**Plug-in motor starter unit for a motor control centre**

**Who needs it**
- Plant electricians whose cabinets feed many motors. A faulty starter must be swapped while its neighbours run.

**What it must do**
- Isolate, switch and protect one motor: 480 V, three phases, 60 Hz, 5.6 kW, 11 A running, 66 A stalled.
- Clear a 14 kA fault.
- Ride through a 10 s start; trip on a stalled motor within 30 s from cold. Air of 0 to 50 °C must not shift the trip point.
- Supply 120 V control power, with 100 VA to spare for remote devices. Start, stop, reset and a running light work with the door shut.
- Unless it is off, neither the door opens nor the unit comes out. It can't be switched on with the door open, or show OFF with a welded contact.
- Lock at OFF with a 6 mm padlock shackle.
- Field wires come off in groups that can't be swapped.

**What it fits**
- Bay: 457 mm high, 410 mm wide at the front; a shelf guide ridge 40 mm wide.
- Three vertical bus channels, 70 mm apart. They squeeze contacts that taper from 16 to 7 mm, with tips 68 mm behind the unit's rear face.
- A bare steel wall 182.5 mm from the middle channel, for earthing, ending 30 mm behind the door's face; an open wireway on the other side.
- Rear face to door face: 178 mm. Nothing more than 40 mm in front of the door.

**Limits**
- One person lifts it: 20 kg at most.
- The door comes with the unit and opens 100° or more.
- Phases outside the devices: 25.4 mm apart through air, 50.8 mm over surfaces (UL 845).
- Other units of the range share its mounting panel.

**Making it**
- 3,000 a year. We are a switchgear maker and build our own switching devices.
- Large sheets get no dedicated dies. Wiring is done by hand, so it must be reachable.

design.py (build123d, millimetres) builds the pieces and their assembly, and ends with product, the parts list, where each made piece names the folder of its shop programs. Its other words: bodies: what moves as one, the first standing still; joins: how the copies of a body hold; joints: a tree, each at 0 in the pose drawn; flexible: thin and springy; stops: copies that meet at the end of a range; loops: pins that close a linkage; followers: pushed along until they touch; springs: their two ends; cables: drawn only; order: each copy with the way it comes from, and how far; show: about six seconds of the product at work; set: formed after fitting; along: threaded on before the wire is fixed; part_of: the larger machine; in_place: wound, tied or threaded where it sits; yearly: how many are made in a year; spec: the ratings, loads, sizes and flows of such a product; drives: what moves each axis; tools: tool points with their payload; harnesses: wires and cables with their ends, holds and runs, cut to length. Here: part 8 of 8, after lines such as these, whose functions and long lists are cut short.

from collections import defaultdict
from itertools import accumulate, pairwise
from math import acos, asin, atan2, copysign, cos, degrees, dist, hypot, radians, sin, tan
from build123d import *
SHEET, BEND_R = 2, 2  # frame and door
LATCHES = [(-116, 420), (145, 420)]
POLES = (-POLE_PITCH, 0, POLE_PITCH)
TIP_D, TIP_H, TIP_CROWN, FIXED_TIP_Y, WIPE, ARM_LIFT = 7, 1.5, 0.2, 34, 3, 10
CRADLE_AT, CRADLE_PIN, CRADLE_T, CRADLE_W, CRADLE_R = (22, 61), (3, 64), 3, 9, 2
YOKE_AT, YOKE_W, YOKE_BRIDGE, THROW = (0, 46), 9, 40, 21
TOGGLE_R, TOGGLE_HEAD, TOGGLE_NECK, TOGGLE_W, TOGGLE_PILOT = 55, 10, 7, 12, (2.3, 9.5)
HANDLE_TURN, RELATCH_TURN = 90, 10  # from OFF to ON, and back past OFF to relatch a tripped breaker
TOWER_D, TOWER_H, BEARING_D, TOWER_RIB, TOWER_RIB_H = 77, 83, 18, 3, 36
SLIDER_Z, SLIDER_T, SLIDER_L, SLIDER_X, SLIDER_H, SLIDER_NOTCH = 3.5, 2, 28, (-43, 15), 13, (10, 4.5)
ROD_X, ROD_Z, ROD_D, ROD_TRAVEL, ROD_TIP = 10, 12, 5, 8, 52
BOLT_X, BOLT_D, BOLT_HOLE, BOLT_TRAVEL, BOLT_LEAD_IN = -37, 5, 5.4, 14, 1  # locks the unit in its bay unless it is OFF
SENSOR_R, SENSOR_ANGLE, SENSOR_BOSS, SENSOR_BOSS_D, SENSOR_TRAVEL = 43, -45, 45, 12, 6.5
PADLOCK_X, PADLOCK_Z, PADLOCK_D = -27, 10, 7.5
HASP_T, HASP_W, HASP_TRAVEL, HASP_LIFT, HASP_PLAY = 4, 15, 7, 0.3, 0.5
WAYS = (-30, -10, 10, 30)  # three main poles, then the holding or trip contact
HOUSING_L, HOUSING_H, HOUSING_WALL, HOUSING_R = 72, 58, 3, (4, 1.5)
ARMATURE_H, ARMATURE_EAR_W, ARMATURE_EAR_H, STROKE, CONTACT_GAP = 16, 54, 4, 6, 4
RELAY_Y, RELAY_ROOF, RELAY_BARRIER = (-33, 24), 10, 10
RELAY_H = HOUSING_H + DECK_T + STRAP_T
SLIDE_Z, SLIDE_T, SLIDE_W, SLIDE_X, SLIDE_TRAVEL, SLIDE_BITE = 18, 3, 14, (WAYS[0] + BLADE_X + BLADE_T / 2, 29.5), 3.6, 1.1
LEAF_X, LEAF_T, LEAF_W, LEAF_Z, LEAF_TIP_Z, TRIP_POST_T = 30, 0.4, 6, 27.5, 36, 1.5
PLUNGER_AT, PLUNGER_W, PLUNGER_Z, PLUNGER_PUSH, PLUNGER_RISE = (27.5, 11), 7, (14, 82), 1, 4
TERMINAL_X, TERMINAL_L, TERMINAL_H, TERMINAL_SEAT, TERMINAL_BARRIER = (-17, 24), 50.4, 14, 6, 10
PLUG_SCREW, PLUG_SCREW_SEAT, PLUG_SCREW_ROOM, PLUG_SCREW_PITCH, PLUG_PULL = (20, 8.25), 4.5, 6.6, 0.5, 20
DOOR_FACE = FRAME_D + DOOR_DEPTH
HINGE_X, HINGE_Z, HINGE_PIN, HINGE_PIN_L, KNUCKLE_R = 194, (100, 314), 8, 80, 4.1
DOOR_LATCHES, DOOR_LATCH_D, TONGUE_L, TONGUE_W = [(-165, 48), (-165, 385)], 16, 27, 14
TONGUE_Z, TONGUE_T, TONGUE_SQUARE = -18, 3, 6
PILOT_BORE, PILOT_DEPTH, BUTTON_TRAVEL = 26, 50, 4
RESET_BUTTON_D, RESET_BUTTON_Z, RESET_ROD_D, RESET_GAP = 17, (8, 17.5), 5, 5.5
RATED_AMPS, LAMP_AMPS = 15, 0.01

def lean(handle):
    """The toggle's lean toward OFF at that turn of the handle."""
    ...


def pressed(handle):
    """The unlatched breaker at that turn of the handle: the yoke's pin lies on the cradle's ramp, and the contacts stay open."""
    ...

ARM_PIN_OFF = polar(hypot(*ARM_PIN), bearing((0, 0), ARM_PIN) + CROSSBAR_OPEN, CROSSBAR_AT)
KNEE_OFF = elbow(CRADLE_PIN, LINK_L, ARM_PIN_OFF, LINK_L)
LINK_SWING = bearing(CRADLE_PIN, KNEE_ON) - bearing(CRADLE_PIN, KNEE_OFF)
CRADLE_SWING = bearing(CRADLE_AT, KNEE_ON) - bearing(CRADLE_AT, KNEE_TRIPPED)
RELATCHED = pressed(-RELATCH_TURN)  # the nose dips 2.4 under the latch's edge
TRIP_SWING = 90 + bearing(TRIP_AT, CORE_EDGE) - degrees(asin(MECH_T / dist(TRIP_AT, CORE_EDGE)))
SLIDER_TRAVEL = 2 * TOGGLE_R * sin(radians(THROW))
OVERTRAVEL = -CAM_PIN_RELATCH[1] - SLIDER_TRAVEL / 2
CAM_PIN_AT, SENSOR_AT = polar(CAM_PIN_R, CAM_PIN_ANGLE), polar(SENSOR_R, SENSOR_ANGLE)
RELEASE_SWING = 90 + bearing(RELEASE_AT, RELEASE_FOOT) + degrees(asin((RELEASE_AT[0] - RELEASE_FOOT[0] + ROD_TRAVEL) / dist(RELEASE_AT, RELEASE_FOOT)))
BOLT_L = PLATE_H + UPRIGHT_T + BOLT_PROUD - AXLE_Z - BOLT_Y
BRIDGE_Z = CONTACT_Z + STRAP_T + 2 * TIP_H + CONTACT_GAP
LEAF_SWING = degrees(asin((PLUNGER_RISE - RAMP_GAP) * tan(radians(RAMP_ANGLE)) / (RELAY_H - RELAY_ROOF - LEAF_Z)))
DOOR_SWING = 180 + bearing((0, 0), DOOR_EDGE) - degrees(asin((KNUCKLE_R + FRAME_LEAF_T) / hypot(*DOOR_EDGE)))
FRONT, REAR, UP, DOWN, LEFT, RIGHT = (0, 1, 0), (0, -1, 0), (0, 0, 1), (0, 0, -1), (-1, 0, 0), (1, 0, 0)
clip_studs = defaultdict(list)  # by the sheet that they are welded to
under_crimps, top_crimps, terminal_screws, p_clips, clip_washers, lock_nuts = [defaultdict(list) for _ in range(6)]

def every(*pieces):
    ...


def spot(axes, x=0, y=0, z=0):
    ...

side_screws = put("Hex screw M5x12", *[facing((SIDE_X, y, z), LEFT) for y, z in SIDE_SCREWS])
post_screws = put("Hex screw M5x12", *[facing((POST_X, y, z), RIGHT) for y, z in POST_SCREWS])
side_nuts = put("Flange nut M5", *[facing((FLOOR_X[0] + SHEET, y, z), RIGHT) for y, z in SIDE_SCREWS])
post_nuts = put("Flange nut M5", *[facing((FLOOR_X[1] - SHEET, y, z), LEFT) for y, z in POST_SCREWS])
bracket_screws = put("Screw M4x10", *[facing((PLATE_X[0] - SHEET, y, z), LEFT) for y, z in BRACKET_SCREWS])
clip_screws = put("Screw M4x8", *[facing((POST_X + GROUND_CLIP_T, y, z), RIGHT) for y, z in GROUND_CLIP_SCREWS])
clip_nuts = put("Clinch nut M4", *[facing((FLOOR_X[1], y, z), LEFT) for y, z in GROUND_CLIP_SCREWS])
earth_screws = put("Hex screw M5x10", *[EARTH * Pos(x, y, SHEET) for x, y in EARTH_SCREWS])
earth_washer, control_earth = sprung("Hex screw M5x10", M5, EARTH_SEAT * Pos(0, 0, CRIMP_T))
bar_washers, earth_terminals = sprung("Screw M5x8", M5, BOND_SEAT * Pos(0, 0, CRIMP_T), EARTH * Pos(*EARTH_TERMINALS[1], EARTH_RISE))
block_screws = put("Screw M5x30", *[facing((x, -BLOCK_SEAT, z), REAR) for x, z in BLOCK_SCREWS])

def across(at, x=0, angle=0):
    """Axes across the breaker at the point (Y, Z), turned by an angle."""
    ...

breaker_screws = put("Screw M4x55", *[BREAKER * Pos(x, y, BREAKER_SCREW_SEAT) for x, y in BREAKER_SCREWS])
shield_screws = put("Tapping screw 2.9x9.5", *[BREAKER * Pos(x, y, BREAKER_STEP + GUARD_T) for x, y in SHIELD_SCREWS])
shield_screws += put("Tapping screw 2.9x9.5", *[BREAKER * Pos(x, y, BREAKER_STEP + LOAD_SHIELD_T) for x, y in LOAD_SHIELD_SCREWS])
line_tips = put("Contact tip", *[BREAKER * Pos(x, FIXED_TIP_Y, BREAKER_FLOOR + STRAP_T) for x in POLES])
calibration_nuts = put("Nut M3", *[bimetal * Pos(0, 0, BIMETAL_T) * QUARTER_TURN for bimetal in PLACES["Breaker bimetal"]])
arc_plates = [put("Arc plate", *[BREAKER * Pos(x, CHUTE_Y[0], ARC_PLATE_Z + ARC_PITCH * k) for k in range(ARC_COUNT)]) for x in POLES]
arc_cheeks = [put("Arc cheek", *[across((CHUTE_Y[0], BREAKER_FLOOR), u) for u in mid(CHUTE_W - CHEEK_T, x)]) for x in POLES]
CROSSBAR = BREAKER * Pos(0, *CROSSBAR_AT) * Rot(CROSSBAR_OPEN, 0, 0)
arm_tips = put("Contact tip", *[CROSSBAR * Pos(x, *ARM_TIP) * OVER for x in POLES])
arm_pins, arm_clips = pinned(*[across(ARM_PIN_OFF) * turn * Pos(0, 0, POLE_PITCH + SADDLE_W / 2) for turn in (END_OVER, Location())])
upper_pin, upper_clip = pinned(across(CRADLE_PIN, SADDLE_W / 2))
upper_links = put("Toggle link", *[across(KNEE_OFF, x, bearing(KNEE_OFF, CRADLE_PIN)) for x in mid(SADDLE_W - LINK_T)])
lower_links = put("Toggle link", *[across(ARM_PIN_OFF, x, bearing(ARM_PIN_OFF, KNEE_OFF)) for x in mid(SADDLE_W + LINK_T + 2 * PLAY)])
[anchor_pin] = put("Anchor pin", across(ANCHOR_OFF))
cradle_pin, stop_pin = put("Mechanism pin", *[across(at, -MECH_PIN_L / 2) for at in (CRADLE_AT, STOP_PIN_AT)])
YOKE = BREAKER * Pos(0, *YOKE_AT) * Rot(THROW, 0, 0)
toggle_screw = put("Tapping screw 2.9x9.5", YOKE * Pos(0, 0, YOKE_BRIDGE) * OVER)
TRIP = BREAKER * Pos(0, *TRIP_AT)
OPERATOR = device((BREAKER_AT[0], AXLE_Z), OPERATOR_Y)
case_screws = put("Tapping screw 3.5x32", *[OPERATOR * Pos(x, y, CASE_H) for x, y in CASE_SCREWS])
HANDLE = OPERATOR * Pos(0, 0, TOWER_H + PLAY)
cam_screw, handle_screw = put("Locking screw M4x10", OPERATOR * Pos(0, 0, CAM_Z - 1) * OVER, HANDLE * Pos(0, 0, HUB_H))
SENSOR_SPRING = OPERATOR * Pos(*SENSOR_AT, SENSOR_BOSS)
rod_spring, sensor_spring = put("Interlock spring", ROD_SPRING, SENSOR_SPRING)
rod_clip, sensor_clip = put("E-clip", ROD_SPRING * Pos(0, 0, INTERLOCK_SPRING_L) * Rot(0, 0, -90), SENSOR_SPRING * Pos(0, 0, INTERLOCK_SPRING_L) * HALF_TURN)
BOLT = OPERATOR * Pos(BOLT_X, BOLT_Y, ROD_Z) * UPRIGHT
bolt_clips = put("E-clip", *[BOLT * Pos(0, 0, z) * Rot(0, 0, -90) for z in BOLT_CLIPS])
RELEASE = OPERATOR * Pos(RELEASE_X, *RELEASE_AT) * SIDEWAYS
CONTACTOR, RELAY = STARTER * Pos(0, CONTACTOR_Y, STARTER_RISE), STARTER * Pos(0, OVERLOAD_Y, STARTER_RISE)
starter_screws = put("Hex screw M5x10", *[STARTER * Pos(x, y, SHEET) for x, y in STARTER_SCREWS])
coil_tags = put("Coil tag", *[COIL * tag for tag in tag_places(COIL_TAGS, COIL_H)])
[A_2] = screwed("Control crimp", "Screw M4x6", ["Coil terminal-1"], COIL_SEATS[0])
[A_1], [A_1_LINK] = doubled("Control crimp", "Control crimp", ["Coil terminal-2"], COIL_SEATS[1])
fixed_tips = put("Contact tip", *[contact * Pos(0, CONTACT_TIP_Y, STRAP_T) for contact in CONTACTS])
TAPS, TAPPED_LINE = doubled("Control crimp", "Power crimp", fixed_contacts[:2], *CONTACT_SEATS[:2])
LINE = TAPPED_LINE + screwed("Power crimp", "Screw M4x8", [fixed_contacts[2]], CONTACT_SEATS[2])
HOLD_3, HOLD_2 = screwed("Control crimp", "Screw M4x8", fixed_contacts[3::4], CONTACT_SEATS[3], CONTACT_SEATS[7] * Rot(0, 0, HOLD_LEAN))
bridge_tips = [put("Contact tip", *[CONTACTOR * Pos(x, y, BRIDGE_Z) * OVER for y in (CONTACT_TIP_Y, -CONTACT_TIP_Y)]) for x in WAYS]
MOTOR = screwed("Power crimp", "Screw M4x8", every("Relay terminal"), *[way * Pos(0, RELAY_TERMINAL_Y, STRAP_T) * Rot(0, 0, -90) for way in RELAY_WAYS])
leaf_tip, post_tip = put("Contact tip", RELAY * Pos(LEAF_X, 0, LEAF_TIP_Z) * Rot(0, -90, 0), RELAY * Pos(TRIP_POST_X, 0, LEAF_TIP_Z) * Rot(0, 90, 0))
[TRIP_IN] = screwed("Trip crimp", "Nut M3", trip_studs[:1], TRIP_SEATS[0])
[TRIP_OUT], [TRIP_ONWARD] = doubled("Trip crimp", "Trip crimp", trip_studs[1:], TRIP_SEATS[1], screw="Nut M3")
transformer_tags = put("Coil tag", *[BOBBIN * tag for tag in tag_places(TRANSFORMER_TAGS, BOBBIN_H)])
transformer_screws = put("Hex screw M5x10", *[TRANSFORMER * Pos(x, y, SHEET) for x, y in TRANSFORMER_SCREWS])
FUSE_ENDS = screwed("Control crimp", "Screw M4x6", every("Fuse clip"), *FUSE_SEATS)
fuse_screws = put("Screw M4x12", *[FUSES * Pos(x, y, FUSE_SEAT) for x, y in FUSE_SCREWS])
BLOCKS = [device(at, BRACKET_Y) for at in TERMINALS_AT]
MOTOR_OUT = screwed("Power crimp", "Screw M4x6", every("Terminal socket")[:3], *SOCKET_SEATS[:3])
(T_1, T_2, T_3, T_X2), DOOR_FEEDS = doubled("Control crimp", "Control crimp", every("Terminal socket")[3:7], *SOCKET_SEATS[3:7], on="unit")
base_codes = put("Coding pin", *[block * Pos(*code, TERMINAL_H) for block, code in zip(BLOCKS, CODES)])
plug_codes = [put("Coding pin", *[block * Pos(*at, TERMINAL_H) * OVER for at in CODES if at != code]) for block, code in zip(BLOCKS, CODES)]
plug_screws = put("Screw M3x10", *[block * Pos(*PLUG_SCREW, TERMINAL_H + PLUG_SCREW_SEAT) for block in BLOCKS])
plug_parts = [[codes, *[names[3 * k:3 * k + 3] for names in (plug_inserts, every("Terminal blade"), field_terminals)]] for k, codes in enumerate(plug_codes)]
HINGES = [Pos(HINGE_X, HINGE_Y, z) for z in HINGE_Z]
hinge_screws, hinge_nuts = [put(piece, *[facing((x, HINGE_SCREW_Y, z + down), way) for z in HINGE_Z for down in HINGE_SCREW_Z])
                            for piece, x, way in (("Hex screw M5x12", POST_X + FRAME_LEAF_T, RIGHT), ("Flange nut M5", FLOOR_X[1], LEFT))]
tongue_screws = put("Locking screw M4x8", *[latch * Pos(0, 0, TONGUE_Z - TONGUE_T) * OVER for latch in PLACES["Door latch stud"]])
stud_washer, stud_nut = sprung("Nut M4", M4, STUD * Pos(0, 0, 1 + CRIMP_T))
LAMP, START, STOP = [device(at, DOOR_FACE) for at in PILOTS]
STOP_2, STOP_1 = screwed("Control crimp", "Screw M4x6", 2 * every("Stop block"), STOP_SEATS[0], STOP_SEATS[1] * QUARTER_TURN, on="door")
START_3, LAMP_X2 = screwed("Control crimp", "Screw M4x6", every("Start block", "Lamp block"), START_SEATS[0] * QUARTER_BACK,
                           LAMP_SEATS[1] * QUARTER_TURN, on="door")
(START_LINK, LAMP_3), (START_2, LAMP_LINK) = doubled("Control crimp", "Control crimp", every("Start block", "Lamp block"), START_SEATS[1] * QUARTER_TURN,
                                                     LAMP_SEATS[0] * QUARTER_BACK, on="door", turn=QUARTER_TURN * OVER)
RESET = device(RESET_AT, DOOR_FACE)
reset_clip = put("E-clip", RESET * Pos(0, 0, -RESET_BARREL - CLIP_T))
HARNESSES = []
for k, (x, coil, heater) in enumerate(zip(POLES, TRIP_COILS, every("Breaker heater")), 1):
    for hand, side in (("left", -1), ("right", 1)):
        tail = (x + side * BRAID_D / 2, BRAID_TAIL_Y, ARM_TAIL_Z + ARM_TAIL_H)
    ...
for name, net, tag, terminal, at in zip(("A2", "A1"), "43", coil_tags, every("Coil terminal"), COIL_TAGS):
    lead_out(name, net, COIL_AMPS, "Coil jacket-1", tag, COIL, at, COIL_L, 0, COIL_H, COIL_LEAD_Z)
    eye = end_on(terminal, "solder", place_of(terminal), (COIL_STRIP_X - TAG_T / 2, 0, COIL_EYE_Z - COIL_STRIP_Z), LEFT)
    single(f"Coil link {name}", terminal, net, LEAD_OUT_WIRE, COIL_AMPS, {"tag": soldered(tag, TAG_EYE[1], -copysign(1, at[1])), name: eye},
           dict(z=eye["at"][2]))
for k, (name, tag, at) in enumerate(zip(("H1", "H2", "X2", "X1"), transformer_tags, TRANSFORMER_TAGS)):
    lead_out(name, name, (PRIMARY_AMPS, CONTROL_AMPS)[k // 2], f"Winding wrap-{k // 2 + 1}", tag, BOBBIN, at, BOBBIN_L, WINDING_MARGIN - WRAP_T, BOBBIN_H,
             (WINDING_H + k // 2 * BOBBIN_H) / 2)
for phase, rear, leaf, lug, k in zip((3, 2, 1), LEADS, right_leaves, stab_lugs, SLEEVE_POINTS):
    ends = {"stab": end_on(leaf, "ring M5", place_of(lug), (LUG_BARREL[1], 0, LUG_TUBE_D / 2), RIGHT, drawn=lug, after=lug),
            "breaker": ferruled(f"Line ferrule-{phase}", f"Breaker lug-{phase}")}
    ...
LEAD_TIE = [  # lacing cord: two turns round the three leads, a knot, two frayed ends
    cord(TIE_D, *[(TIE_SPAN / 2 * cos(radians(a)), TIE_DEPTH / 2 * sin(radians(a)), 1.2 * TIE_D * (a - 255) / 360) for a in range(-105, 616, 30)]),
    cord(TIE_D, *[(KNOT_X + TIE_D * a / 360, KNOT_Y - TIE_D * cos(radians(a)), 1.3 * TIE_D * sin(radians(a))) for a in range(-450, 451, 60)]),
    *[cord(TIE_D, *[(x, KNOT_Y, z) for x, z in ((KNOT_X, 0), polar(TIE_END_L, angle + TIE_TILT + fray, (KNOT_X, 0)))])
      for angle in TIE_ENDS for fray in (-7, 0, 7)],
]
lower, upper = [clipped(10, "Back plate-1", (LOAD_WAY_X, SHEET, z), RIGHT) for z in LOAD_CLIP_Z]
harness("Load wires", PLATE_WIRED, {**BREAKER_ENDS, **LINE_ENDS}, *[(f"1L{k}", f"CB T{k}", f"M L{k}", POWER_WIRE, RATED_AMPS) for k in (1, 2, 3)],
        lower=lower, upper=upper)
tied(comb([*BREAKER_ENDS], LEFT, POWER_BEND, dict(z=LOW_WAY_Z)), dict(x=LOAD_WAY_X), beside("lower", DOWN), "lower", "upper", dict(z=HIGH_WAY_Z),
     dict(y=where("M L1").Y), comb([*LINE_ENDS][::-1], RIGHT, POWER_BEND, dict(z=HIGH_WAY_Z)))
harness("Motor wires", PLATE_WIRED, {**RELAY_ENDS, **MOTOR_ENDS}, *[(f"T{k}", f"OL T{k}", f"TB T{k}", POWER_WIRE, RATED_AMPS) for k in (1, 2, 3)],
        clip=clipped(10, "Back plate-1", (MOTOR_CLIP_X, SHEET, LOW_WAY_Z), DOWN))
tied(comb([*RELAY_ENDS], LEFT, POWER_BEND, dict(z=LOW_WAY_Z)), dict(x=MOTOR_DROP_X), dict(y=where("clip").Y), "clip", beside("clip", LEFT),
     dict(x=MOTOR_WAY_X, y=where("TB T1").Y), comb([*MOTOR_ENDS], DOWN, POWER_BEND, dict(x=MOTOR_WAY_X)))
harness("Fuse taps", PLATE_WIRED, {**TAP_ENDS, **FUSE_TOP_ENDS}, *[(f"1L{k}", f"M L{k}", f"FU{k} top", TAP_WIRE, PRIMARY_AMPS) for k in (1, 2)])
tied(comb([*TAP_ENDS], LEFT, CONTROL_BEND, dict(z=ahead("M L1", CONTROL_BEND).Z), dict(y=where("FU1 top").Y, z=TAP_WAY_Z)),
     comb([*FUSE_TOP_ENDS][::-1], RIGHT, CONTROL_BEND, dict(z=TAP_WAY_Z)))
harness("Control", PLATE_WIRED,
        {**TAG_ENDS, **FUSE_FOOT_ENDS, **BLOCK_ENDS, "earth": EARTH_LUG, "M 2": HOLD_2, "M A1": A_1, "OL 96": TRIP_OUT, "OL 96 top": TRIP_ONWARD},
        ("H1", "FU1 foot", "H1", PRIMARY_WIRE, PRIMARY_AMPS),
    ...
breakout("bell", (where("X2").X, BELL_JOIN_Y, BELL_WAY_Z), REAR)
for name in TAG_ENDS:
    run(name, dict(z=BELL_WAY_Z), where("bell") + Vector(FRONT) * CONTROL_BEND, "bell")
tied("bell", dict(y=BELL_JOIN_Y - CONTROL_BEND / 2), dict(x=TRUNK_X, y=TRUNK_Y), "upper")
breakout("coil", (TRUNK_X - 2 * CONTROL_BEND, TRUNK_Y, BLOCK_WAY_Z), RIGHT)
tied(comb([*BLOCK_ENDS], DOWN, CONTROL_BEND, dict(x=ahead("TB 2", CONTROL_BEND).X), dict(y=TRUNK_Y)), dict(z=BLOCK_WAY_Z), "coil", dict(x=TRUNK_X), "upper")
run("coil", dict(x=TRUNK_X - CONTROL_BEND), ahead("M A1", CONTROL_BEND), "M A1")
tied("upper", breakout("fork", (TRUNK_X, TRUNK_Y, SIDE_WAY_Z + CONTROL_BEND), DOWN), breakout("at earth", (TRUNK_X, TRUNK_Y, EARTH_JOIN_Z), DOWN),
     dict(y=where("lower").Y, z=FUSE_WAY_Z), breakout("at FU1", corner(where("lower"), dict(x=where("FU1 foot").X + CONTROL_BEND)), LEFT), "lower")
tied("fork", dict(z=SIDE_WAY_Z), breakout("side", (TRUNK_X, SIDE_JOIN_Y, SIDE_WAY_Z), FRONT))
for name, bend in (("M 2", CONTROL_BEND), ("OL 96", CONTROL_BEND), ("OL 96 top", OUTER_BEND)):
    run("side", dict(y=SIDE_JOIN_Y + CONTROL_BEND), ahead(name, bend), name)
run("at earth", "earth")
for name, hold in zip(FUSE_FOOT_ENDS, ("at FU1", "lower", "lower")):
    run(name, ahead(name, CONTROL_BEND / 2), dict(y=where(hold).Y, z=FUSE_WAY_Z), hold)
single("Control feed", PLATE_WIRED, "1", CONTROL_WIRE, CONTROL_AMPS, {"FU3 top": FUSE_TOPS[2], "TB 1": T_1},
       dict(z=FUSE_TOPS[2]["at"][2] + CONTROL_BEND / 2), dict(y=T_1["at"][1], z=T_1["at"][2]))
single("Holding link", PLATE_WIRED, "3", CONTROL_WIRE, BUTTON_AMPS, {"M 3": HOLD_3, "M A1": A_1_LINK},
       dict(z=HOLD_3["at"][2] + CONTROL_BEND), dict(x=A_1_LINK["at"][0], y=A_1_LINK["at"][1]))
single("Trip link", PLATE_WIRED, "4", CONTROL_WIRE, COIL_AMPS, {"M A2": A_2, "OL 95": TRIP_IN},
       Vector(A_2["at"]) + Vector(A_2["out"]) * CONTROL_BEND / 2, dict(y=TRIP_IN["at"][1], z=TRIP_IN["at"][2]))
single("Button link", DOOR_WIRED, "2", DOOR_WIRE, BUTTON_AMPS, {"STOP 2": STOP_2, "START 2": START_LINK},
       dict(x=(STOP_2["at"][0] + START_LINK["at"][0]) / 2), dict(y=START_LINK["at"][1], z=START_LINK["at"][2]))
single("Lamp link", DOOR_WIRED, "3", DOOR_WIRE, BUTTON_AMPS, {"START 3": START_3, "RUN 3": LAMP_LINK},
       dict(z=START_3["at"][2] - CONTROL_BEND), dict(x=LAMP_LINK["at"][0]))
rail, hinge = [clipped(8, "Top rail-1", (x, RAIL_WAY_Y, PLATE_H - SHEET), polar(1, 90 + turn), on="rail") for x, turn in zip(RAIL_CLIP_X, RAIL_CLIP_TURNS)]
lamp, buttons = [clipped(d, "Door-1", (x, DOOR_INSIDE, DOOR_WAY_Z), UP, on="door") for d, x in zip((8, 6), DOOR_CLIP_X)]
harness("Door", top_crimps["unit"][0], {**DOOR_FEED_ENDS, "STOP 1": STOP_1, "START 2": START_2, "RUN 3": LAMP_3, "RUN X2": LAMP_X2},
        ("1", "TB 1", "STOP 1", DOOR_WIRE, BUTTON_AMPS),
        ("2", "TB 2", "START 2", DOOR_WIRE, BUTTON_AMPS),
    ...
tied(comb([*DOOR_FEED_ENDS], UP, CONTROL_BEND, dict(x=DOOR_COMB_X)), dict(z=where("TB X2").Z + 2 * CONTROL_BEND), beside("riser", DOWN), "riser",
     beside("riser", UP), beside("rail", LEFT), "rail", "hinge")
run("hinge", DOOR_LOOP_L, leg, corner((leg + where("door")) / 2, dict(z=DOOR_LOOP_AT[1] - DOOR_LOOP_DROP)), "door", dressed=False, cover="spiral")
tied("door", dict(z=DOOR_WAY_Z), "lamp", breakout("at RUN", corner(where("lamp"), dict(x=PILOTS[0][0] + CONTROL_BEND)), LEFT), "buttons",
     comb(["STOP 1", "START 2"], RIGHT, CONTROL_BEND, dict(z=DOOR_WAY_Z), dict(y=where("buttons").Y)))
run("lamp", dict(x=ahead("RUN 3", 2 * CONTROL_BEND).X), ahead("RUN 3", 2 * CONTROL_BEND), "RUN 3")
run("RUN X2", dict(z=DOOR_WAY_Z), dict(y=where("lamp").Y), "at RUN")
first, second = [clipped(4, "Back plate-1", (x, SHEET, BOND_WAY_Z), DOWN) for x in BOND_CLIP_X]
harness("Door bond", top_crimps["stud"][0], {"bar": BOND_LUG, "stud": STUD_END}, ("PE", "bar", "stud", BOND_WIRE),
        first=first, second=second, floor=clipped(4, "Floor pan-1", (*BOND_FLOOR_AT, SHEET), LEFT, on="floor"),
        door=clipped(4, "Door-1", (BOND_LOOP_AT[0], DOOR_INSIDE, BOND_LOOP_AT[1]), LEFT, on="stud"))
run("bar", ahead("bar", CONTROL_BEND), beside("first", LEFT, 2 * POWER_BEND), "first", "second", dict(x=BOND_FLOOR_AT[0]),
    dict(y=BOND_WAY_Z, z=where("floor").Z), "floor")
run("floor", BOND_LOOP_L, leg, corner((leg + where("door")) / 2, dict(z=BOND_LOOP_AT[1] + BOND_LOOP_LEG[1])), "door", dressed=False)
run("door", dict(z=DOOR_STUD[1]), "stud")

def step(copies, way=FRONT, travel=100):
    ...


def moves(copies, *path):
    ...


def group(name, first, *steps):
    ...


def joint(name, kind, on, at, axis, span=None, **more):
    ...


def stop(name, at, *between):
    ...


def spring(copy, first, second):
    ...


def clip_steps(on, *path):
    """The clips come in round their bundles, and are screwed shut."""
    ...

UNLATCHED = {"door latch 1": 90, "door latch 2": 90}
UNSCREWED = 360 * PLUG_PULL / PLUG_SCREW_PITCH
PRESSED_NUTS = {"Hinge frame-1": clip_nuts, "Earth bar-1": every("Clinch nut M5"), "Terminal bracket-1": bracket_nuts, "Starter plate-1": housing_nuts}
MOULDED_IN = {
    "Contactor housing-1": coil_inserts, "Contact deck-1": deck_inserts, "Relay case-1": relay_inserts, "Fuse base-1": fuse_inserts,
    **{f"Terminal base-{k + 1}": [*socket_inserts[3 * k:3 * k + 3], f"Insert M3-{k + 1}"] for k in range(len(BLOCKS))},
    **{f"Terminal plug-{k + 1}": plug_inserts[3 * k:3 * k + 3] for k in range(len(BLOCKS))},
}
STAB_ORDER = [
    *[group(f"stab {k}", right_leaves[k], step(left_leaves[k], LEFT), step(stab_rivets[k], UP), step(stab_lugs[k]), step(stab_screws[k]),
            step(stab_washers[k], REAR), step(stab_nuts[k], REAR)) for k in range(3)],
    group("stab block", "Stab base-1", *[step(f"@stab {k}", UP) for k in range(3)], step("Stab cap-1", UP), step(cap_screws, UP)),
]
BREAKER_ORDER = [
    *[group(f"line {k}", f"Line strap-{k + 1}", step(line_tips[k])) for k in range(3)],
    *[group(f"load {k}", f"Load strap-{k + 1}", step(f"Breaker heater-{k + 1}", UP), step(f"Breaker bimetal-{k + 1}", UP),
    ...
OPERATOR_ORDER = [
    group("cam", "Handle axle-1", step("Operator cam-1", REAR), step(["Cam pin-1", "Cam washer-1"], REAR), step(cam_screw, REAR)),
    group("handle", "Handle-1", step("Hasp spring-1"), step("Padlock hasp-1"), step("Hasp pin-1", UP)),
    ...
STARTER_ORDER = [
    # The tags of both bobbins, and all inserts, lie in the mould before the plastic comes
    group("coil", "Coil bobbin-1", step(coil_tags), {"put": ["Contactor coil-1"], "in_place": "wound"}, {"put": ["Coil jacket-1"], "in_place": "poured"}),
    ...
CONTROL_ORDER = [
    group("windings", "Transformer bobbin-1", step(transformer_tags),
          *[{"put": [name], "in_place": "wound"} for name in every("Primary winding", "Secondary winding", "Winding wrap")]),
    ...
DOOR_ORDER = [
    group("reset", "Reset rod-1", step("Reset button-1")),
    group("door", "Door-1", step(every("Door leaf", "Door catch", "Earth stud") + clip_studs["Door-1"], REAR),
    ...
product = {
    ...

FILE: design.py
    "bodies": {
        "frame": ["Back plate-1"],
        **{f"pawl {k}": [f"{piece}-{k}" for piece in ("Latch shaft", "Latch spacer", "Latch pawl", "Flange nut M6")] for k in (1, 2)},
        "door": every("Door", "Door leaf", "Door catch", "Door latch housing", "Door latch nut", "Lamp barrel", "Lamp cap", "Lamp block", "Start barrel",
                      "Start block", "Stop barrel", "Stop block", "Pilot nut", "Reset bezel", "Reset nut", "Reset spring", "Hinge pin",
                      "Earth stud") + [*under_crimps["door"], *top_crimps["door"], *terminal_screws["door"], *top_crimps["stud"], *stud_washer, *stud_nut,
                                       *clip_studs["Door-1"],
                                       *[name for on in ("door", "stud") for names in (p_clips, clip_washers, lock_nuts) for name in names[on]]],
        **{f"door latch {k}": [f"Door latch stud-{k}", f"Door latch tongue-{k}", tongue_screws[k - 1]] for k in (1, 2)},
        "start": ["Start cap-1"],
        "stop": ["Stop cap-1"],
        "reset": every("Reset rod", "Reset button") + reset_clip,
        "handle": every("Handle", "Handle axle", "Operator cam", "Cam pin", "Cam washer", "Hasp pin", "Hasp spring") + [cam_screw, handle_screw],
        "hasp": ["Padlock hasp-1"],
        "slider": ["Operator slider-1"],
        "interlock rod": ["Interlock rod-1", rod_clip, rod_spring],
        "shelf bolt": ["Shelf bolt-1", "Bolt spring-1", *bolt_clips],
        "release lever": ["Release lever-1"],
        "door plunger": ["Door plunger-1", sensor_clip],
        "toggle": every("Handle yoke", "Breaker toggle") + toggle_screw + [anchor_pin],
        "cradle": every("Cradle", "Kicker pin"),
        "upper links": upper_links + upper_pin + upper_clip + ["Knee pin-1"],
        "lower links": lower_links + ["Link pin-1"],
        "crossbar": every("Crossbar", "Arm spring") + arm_pins + arm_clips,
        **{f"arm {k + 1}": [f"Contact arm-{k + 1}", arm_tips[k]] for k in range(3)},
        "trip bar": every("Trip bar", "Trip latch", "Trip armature", "Trip rivet"),
        "contactor": every("Contact carrier", "Contactor armature", "Armature spring", "Bridge spring"),
        **{f"bridge {k + 1}": [f"Contact bridge-{k + 1}", *tips] for k, tips in enumerate(bridge_tips)},
        "overload": every("Trip slide", "Compensating bimetal", "Slide rivet"),
        "trip contact": ["Trip leaf-1", leaf_tip],
        "reset plunger": ["Reset plunger-1"],
        **{f"plug {k + 1}": [f"Terminal plug-{k + 1}", *sum(parts, [])] for k, parts in enumerate(plug_parts)},
        **{f"plug screw {k}": [screw] for k, screw in enumerate(plug_screws, 1)},
    },
    "joins": [
        ["Floor pan-1", "Back plate-1", "weld"],  # spot welds through both side flanges
        *[[name, "Door-1", "weld"] for name in every("Door leaf", "Door catch", "Earth stud")],  # spot and stud welds
        *[[f"Hinge pin-{k}", f"Door leaf-{k}", "rests"] for k in (1, 2)],
        # Tips, the breaker's heaters and its bimetals' nuts are silver brazed between electrodes, neither soft soldered nor in a furnace
        *[[tip, holder, "solder"] for tip, holder in zip(line_tips + arm_tips + fixed_tips + [leaf_tip, post_tip],
                                                         every("Line strap", "Contact arm", "Fixed contact", "Trip leaf", "Trip post"))],
        *[[tip, f"Contact bridge-{k + 1}", "solder"] for k, tips in enumerate(bridge_tips) for tip in tips],
        *[[f"Breaker heater-{k}", f"Load strap-{k}", "solder"] for k in (1, 2, 3)],
        *[[f"Breaker bimetal-{k}", f"Breaker heater-{k}", "weld"] for k in (1, 2, 3)],  # spot welds
        *[[nut, bimetal, "solder"] for nut, bimetal in zip(calibration_nuts, every("Breaker bimetal"))],
        *[[f"Trip core-{k}", f"Trip yoke-{k}", "stake"] for k in (1, 2, 3)],
        *[[f"Pole shim-{k}", f"Trip core-{k}", "glue"] for k in (1, 2, 3)],  # self-adhesive
        *[[f"Trip coil-{k}", f"Trip core-{k}", "glue"] for k in (1, 2, 3)],
        *[[plate, cheek, "stake"] for plates, cheeks in zip(arc_plates, arc_cheeks) for plate in plates for cheek in cheeks],
        [cradle_pin, "Mechanism frame-1", "press"], [stop_pin, "Mechanism frame-1", "press"], [anchor_pin, "Handle yoke-1", "press"],
        ["Kicker pin-1", "Cradle-1", "press"], *[[stud, "Mechanism frame-1", "stake"] for stud in every("Yoke stud")],
        *[["Knee pin-1", link, "press"] for link in upper_links], *[["Link pin-1", link, "press"] for link in lower_links],
        ["Cam pin-1", "Operator cam-1", "stake"], ["Hasp pin-1", "Handle-1", "press"],
        ["Reset rod-1", "Reset button-1", "press"],  # knurled
        *[[ring, "Contactor magnet-1", "stake"] for ring in every("Shading ring")],
        *[[quencher, "Arc cover-1", "press"] for quencher in every("Arc quencher")],  # with the cover on, the deck's ribs keep them in
        *[[nut, holder, "press"] for holder, nuts in PRESSED_NUTS.items() for nut in nuts],
        *[[bimetal, "Relay case-1", "glue"] for bimetal in every("Relay bimetal")],  # heat-proof cement round the head, under the guard's rib
        *[["Coil bobbin-1", tag, "overmould"] for tag in coil_tags], *[["Transformer bobbin-1", tag, "overmould"] for tag in transformer_tags],
        ["Contactor coil-1", "Coil bobbin-1", "glue"],  # the jacket's resin, which soaks in
        ["Coil jacket-1", "Contactor coil-1", "overmould"],
        *[[seal, "Breaker base-1", "glue"] for seal in every("Screw seal")],  # the resin bonds as it sets
        *[[name, "Transformer bobbin-1", "glue"] for name in every("Primary winding", "Secondary winding", "Core E")],
        ["Core I-1", "Core E-1", "weld"],  # clamped shut in a fixture, and fused by a TIG seam across each end of the joint
        *[[wrap, coil, "glue"] for wrap, coil in zip(every("Winding wrap"), every("Primary winding", "Secondary winding"))],
        *[[stud, sheet, "weld"] for sheet, studs in clip_studs.items() for stud in studs],  # by capacitor discharge, which leaves the far face unmarked
        *[[holder, insert, "overmould"] for holder, inserts in MOULDED_IN.items() for insert in inserts],
        *[[pin, base, "press"] for base, pin in zip(every("Terminal base"), base_codes)],
        *[[pin, plug, "press"] for plug, pins in zip(every("Terminal plug"), plug_codes) for pin in pins],
        *[[clip, fuse, "clamp"] for clip, fuse in zip(every("Fuse clip"), 2 * every("Primary fuse", "Secondary fuse"))],
    ],
    "joints": [
        *[joint(f"pawl {k}", "hinge", "frame", [x, SHEET / 2, z], FRONT, holds_by=[f"Wave washer-{k}", f"Latch shaft-{k}"])
          for k, (x, z) in enumerate(LATCHES, 1)],
        joint("door", "hinge", "frame", spot(HINGES[0]), DOWN, (0, DOOR_SWING), after=UNLATCHED, holds_by="hand"),
        *[joint(f"door latch {k}", "hinge", "door", [x, DOOR_FACE, z], REAR, (0, 90), holds_by=[f"Door latch housing-{k}", f"Door latch stud-{k}"])
          for k, (x, z) in enumerate(DOOR_LATCHES, 1)],
        joint("start", "slide", "door", spot(START), REAR, (0, BUTTON_TRAVEL)),
        joint("stop", "slide", "door", spot(STOP), REAR, (0, BUTTON_TRAVEL)),
        # It is pressed with the door shut, where the relay's plunger ends its stroke 1.5 sooner
        joint("reset", "slide", "door", spot(RESET), REAR, (0, RESET_BUTTON_Z[0]), after={**UNLATCHED, "door": 90}),
        joint("handle", "hinge", "frame", spot(OPERATOR, z=TOWER_H), REAR, (-RELATCH_TURN, HANDLE_TURN), after=RELATCHED),
        joint("hasp", "slide", "handle", spot(HANDLE, PADLOCK_X, 0, PADLOCK_Z), REAR, (0, HASP_TRAVEL)),
        joint("slider", "slide", "frame", spot(OPERATOR, ROD_X, 0, ROD_Z), UP, (-OVERTRAVEL, SLIDER_TRAVEL)),
        joint("interlock rod", "slide", "frame", spot(OPERATOR, -ROD_X, 0, ROD_Z), UP, (-OVERTRAVEL, ROD_TRAVEL)),

        joint("shelf bolt", "slide", "frame", spot(BOLT, z=BOLT_L / 2), UP, (-OVERTRAVEL, BOLT_TRAVEL)),
        joint("release lever", "hinge", "frame", spot(RELEASE), RIGHT, (0, RELEASE_SWING), holds_by="hand"),
        joint("door plunger", "slide", "frame", spot(SENSOR_SPRING), FRONT, (0, SENSOR_TRAVEL)),
        joint("toggle", "hinge", "frame", spot(YOKE), RIGHT, (THROW - lean(-RELATCH_TURN), 2 * THROW)),
        joint("trip bar", "hinge", "frame", spot(TRIP), LEFT, (0, TRIP_SWING)),
        joint("cradle", "hinge", "frame", spot(across(CRADLE_AT)), RIGHT, (RELATCHED["cradle"], CRADLE_SWING),
              after={"handle": HANDLE_TURN, "upper links": LINK_SWING, "trip bar": TRIP_SWING}),
        joint("upper links", "hinge", "cradle", spot(across(CRADLE_PIN)), LEFT, (RELATCHED["upper links"], LINK_SWING),
              after={"handle": HANDLE_TURN, "cradle": RELATCHED["cradle"]}),
        joint("lower links", "hinge", "upper links", spot(across(KNEE_OFF)), LEFT),
        joint("crossbar", "hinge", "frame", spot(CROSSBAR), RIGHT),
        *[joint(f"arm {k}", "hinge", "crossbar", spot(across(ARM_PIN_OFF, x)), LEFT, (0, ARM_LIFT)) for k, x in enumerate(POLES, 1)],
        joint("contactor", "slide", "frame", spot(CONTACTOR, z=HOUSING_H), REAR, (0, STROKE)),
        *[joint(f"bridge {k}", "slide", "contactor", spot(CONTACTOR, x, 0, BRIDGE_Z), FRONT, (0, STROKE - CONTACT_GAP)) for k, x in enumerate(WAYS, 1)],
        joint("overload", "slide", "frame", spot(RELAY, z=SLIDE_Z), LEFT, (0, SLIDE_TRAVEL), holds_by="load"),
        joint("trip contact", "hinge", "frame", spot(RELAY, LEAF_X, 0, RELAY_H - RELAY_ROOF), DOWN, (0, LEAF_SWING), flexes="Trip leaf-1"),
        joint("reset plunger", "slide", "frame", spot(RELAY, *PLUNGER_AT, RELAY_H), REAR, (-PLUNGER_RISE, PLUNGER_PUSH)),
        *[joint(f"plug screw {k}", "screw", "frame", spot(block, *PLUG_SCREW, TERMINAL_H), FRONT, (0, UNSCREWED), pitch=PLUG_SCREW_PITCH, comes_out=True)
          for k, block in enumerate(BLOCKS, 1)],
        *[joint(f"plug {k}", "slide", "frame", spot(block, z=TERMINAL_H), FRONT, (0, PLUG_PULL), comes_out=True, after={f"plug screw {k}": UNSCREWED},
                holds_by=[f"Terminal socket-{3 * k}", f"Terminal blade-{3 * k}"]) for k, block in enumerate(BLOCKS, 1)],
    ],
    "loops": [
        {"between": ["slider", "handle"], "type": "slot", "at": spot(OPERATOR, *CAM_PIN_AT, SLIDER_Z + SLIDER_T / 2), "axis": FRONT, "along": LEFT},
        {"between": ["slider", "toggle"], "type": "slot", "at": spot(YOKE, z=TOGGLE_R), "axis": LEFT, "along": FRONT},
        {"between": ["lower links", "crossbar"], "at": spot(across(ARM_PIN_OFF)), "axis": LEFT},
    ],
    "followers": [
        {"joint": "interlock rod", "between": [rod_clip, "Operator slider-1"], "toward": 1},
        {"joint": "shelf bolt", "between": [bolt_clips[0], "Operator slider-1"], "toward": 1},
        {"joint": "door plunger", "between": ["Door plunger-1", "Door-1"], "toward": 1},
        {"joint": "reset plunger", "between": ["Reset plunger-1", "Compensating bimetal-1", "Reset rod-1"], "toward": -1},
        {"joint": "trip contact", "between": ["Trip leaf-1", "Reset plunger-1", "Compensating bimetal-1"], "toward": -1},
        *[{"joint": f"arm {k + 1}", "between": [arm_tips[k], line_tips[k]], "toward": -1} for k in range(3)],
        *[{"joint": f"bridge {k + 1}", "between": [tips[0], fixed_tips[k]], "toward": -1} for k, tips in enumerate(bridge_tips)],
    ],
    "stops": [
        stop("door", 0, "Door-1", "Floor pan-1"), stop("door", DOOR_SWING, "Door-1", "Frame leaf-1"),
        stop("handle", -RELATCH_TURN, "Handle-1", "Operator case-1"), stop("handle", HANDLE_TURN, "Handle-1", "Operator case-1"),
        stop("hasp", 0, "Padlock hasp-1", "Hasp pin-1"), stop("hasp", HASP_TRAVEL, "Padlock hasp-1", "Operator case-1"),
        stop("reset", 0, *reset_clip, "Reset bezel-1"), stop("reset", RESET_BUTTON_Z[0], "Reset button-1", "Reset bezel-1"),
        stop("release lever", 0, "Release lever-1", "Operator case-1"), stop("release lever", RELEASE_SWING, "Release lever-1", "Interlock rod-1"),
        stop("trip bar", 0, "Trip latch-1", "Cradle-1"), stop("trip bar", TRIP_SWING, "Trip armature-2", "Pole shim-2"),
        stop("upper links", RELATCHED["upper links"], "Contact arm-2", stop_pin), stop("upper links", LINK_SWING, upper_links[0], "Kicker pin-1"),
        stop("cradle", RELATCHED["cradle"], upper_links[0], stop_pin), stop("cradle", CRADLE_SWING, "Contact arm-2", stop_pin),
        stop("contactor", 0, "Contact carrier-1", "Contact deck-1"), stop("contactor", STROKE, "Contactor armature-1", "Contactor magnet-1"),
        stop("overload", 0, "Trip slide-1", "Relay bimetal-2"), stop("overload", SLIDE_TRAVEL, "Trip slide-1", "Relay case-1"),
    ],
    "springs": [
        *[spring(f"Arm spring-{k}", "crossbar", f"arm {k}") for k in (1, 2, 3)],
        *[spring(name, "upper links", "toggle") for name in every("Toggle spring")],
        spring("Trip spring-1", "frame", "trip bar"),
        spring(rod_spring, "frame", "interlock rod"),
        spring("Bolt spring-1", "slider", "shelf bolt"),
        spring("Hasp spring-1", "handle", "hasp"),
        spring(sensor_spring, "frame", "door plunger"),
        *[spring(name, "frame", "contactor") for name in every("Return spring")],
        *[spring(name, f"bridge {k}", "contactor") for k, name in enumerate(every("Bridge spring"), 1)],
        spring("Slide spring-1", "overload", "frame"),
        spring("Plunger spring-1", "frame", "reset plunger"),
        spring("Reset spring-1", "door", "reset"),
    ],
    "drives": [{"joint": "contactor", "by": ["Contactor magnet-1", "Contactor armature-1"], "rated": 23, "peak": 120, "speed": 300, "brake": False}],
    # Supplies: 480 V 60 Hz, three phases, 15 A, from the cabinet's bus through the stabs; 120 V 1.25 A from the transformer, X2 earthed.
    # Motor, 11 A: stabs, line leads, breaker (contact, braid, trip coil, heater), load wires, contactor, links, heaters, motor wires, terminals T1 to T3.
    # Transformer, 0.33 A: the contactor's L1 and L2, fuse taps, primary fuses, H1 and H2. X1 feeds terminal 1 through the secondary fuse.
    # Coil, 0.14 A: terminal 1, STOP, terminal 2, START or the holding contact, terminal 3, A1, coil, A2, the overload relay's trip contact, X2.
    # RUN lamp: terminal 3 to X2. Four door wires reach the buttons and the lamp. The door's interlock is mechanical.
    # Earth: ground clip, frame, earth bar, green bond to the door's stud; a green wire from the tag X2 to its own screw.
    "harnesses": HARNESSES,
    "cables": LEAD_TIE,
    "order": [
        {"put": ["Back plate-1"]}, step(clip_studs["Back plate-1"]), group("floor", "Floor pan-1", step(clip_studs["Floor pan-1"], UP)), step("@floor"),
        *STAB_ORDER, step("@stab block", REAR), step(block_screws, REAR),
        moves("Window guard-1", (UP, 12), (FRONT, 200)),
        *BREAKER_ORDER, step("@breaker", FRONT, 200), step(breaker_screws), step(every("Line ferrule"), UP, 20),
        {"put": every("Lead marker", "Lead sleeve"), "in_place": "threaded"},  # sleeves, crimps and ferrules come in on their wires
        *STARTER_ORDER, step("@starter", FRONT, 200), step(starter_screws, FRONT, 200),
        *CONTROL_ORDER, step("@transformer", FRONT, 200), step(transformer_screws, FRONT, 200),
        step("@fuse block", FRONT, 200), step(fuse_screws), step(every("Primary fuse", "Secondary fuse")),
        group("earth bar", "Earth bar-1", step(every("Clinch nut M5"), REAR)), step("@earth bar"), step(earth_screws),
        step("@terminals", LEFT), step(bracket_screws, LEFT), *[step(f"@plug {k}") for k in range(len(BLOCKS))], step(plug_screws),
        step(top_crimps["earth"]), step(earth_washer + bar_washers), step(control_earth + earth_terminals),
        step(every("Load ferrule"), DOWN, 20), step(under_crimps["frame"] + under_crimps["unit"]), step(top_crimps["frame"]), step(terminal_screws["frame"]),
        *clip_steps("frame", (FRONT, 200)), *clip_steps("floor", (UP, 20), (FRONT, 100)), step(every("Line shield", "Load shield")), step(shield_screws),
        *OPERATOR_ORDER, step("@operator"), step(case_screws),
        group("hinge frame", "Hinge frame-1", step(clip_nuts, LEFT)),
        step("Side frame-1", LEFT), moves("@hinge frame", (UP, 8), (RIGHT, 100)), step(every("Strap rivet"), UP),
        step(every("Wave washer"), FRONT, 200), step(every("Latch shaft"), FRONT, 200),
        *[step(every(piece), REAR) for piece in ("Latch spacer", "Latch pawl", "Flange nut M6")],
        group("rail", "Top rail-1", step(clip_studs["Top rail-1"], DOWN)), step("@rail"),
        step(side_screws, LEFT), step(post_screws, RIGHT), step(every("Ground clip", "Frame leaf"), RIGHT), step(clip_screws + hinge_screws, RIGHT),
        moves(side_nuts[:2], (RIGHT, 20), (FRONT, 120)), moves(post_nuts[:2] + hinge_nuts, (LEFT, 12), (FRONT, 120)),
        *[moves(nuts[2], (way, 12), (DOWN, 25), (FRONT, 120)) for nuts, way in ((side_nuts, RIGHT), (post_nuts, LEFT))],
        *DOOR_ORDER, step("@door", FRONT, 130), step(every("Hinge pin"), UP, HINGE_PIN_L + 0.5),
        *clip_steps("rail", (DOWN, 15), (REAR, 60), (UP, 60)), *clip_steps("unit", (FRONT, 40), (UP, 120)),
        *[moves(names["unit"], (FRONT, 70), (LEFT, 70)) for names in (top_crimps, terminal_screws)],
        *clip_steps("stud", (REAR, 110), (RIGHT, 140)), *[moves(names, (REAR, 110), (RIGHT, 140)) for names in (top_crimps["stud"], stud_washer, stud_nut)],
        moves(every("Door latch tongue"), (REAR, TONGUE_T + 1), (LEFT, 50)), moves(tongue_screws, (REAR, 110), (LEFT, 50)),
    ],
    "show": [
        {"move": {"pawl 1": 180, "pawl 2": 180}, "seconds": 0.6},
        {"move": {"handle": HANDLE_TURN}, "seconds": 0.6}, {"move": {"upper links": LINK_SWING, "cradle": 0}, "seconds": 0.1},
        {"move": {"start": BUTTON_TRAVEL, "contactor": STROKE}, "seconds": 0.2}, {"move": {"start": 0}, "light": True, "seconds": 0.3},
        {"move": {"overload": SLIDE_TRAVEL, "contactor": 0}, "light": False, "seconds": 0.3},
        {"move": {"reset": RESET_GAP + PLUNGER_PUSH}, "seconds": 0.2}, {"move": {"overload": 0}, "seconds": 0.1},
        {"move": {"reset": 0, "start": BUTTON_TRAVEL, "contactor": STROKE}, "light": True, "seconds": 0.3},
        {"move": {"start": 0, "stop": BUTTON_TRAVEL, "contactor": 0}, "light": False, "seconds": 0.3},
        {"move": {"stop": 0, "trip bar": TRIP_SWING}, "seconds": 0.1}, {"move": {"cradle": CRADLE_SWING, "upper links": LINK_SWING}, "seconds": 0.1},
        {"move": {"handle": HANDLE_TURN / 2}, "seconds": 0.2},
        *[{"move": {"handle": turn, **pressed(turn)}, "seconds": 0.08} for turn in (35, 25, 15, 5, -RELATCH_TURN)],
        {"move": {"trip bar": 0}, "seconds": 0.05}, {"move": {"handle": 0, "cradle": 0, "upper links": 0}, "seconds": 0.1},
        {"move": {"hasp": HASP_TRAVEL}, "seconds": 0.2}, {"move": {"hasp": 0, **UNLATCHED}, "seconds": 0.3},
        {"move": {"door": 105}, "seconds": 1.4},
        {"move": {"plug screw 1": UNSCREWED}, "seconds": 0.3}, {"move": {"plug 1": PLUG_PULL, "pawl 1": 0, "pawl 2": 0}, "seconds": 0.5},
    ],
    "spec": {
        "grams": 17600,
        "volts": 480, "amps": RATED_AMPS, "hz": 60, "ka": 14, "watts_lost": 35, "cooling": "AN",
        "hot": {**dict.fromkeys(every("Overload heater"), 130), **dict.fromkeys(every("Breaker heater"), 85)},
        "mates": [["Fuse clip-1", "holder 10x38"], ["Core E-1", "EI core 96"], ["Transformer bobbin-1", "EI bobbin 96"],
                  ["Stab leaf-2", "bus stab, pitch 70"], ["Floor pan-1", "shelf guide 40"]],
        "swap": {"pull": FRONT, "grip": "Top rail-1", "release": "pawl 1", "live": False, "tools": True},
    },
}
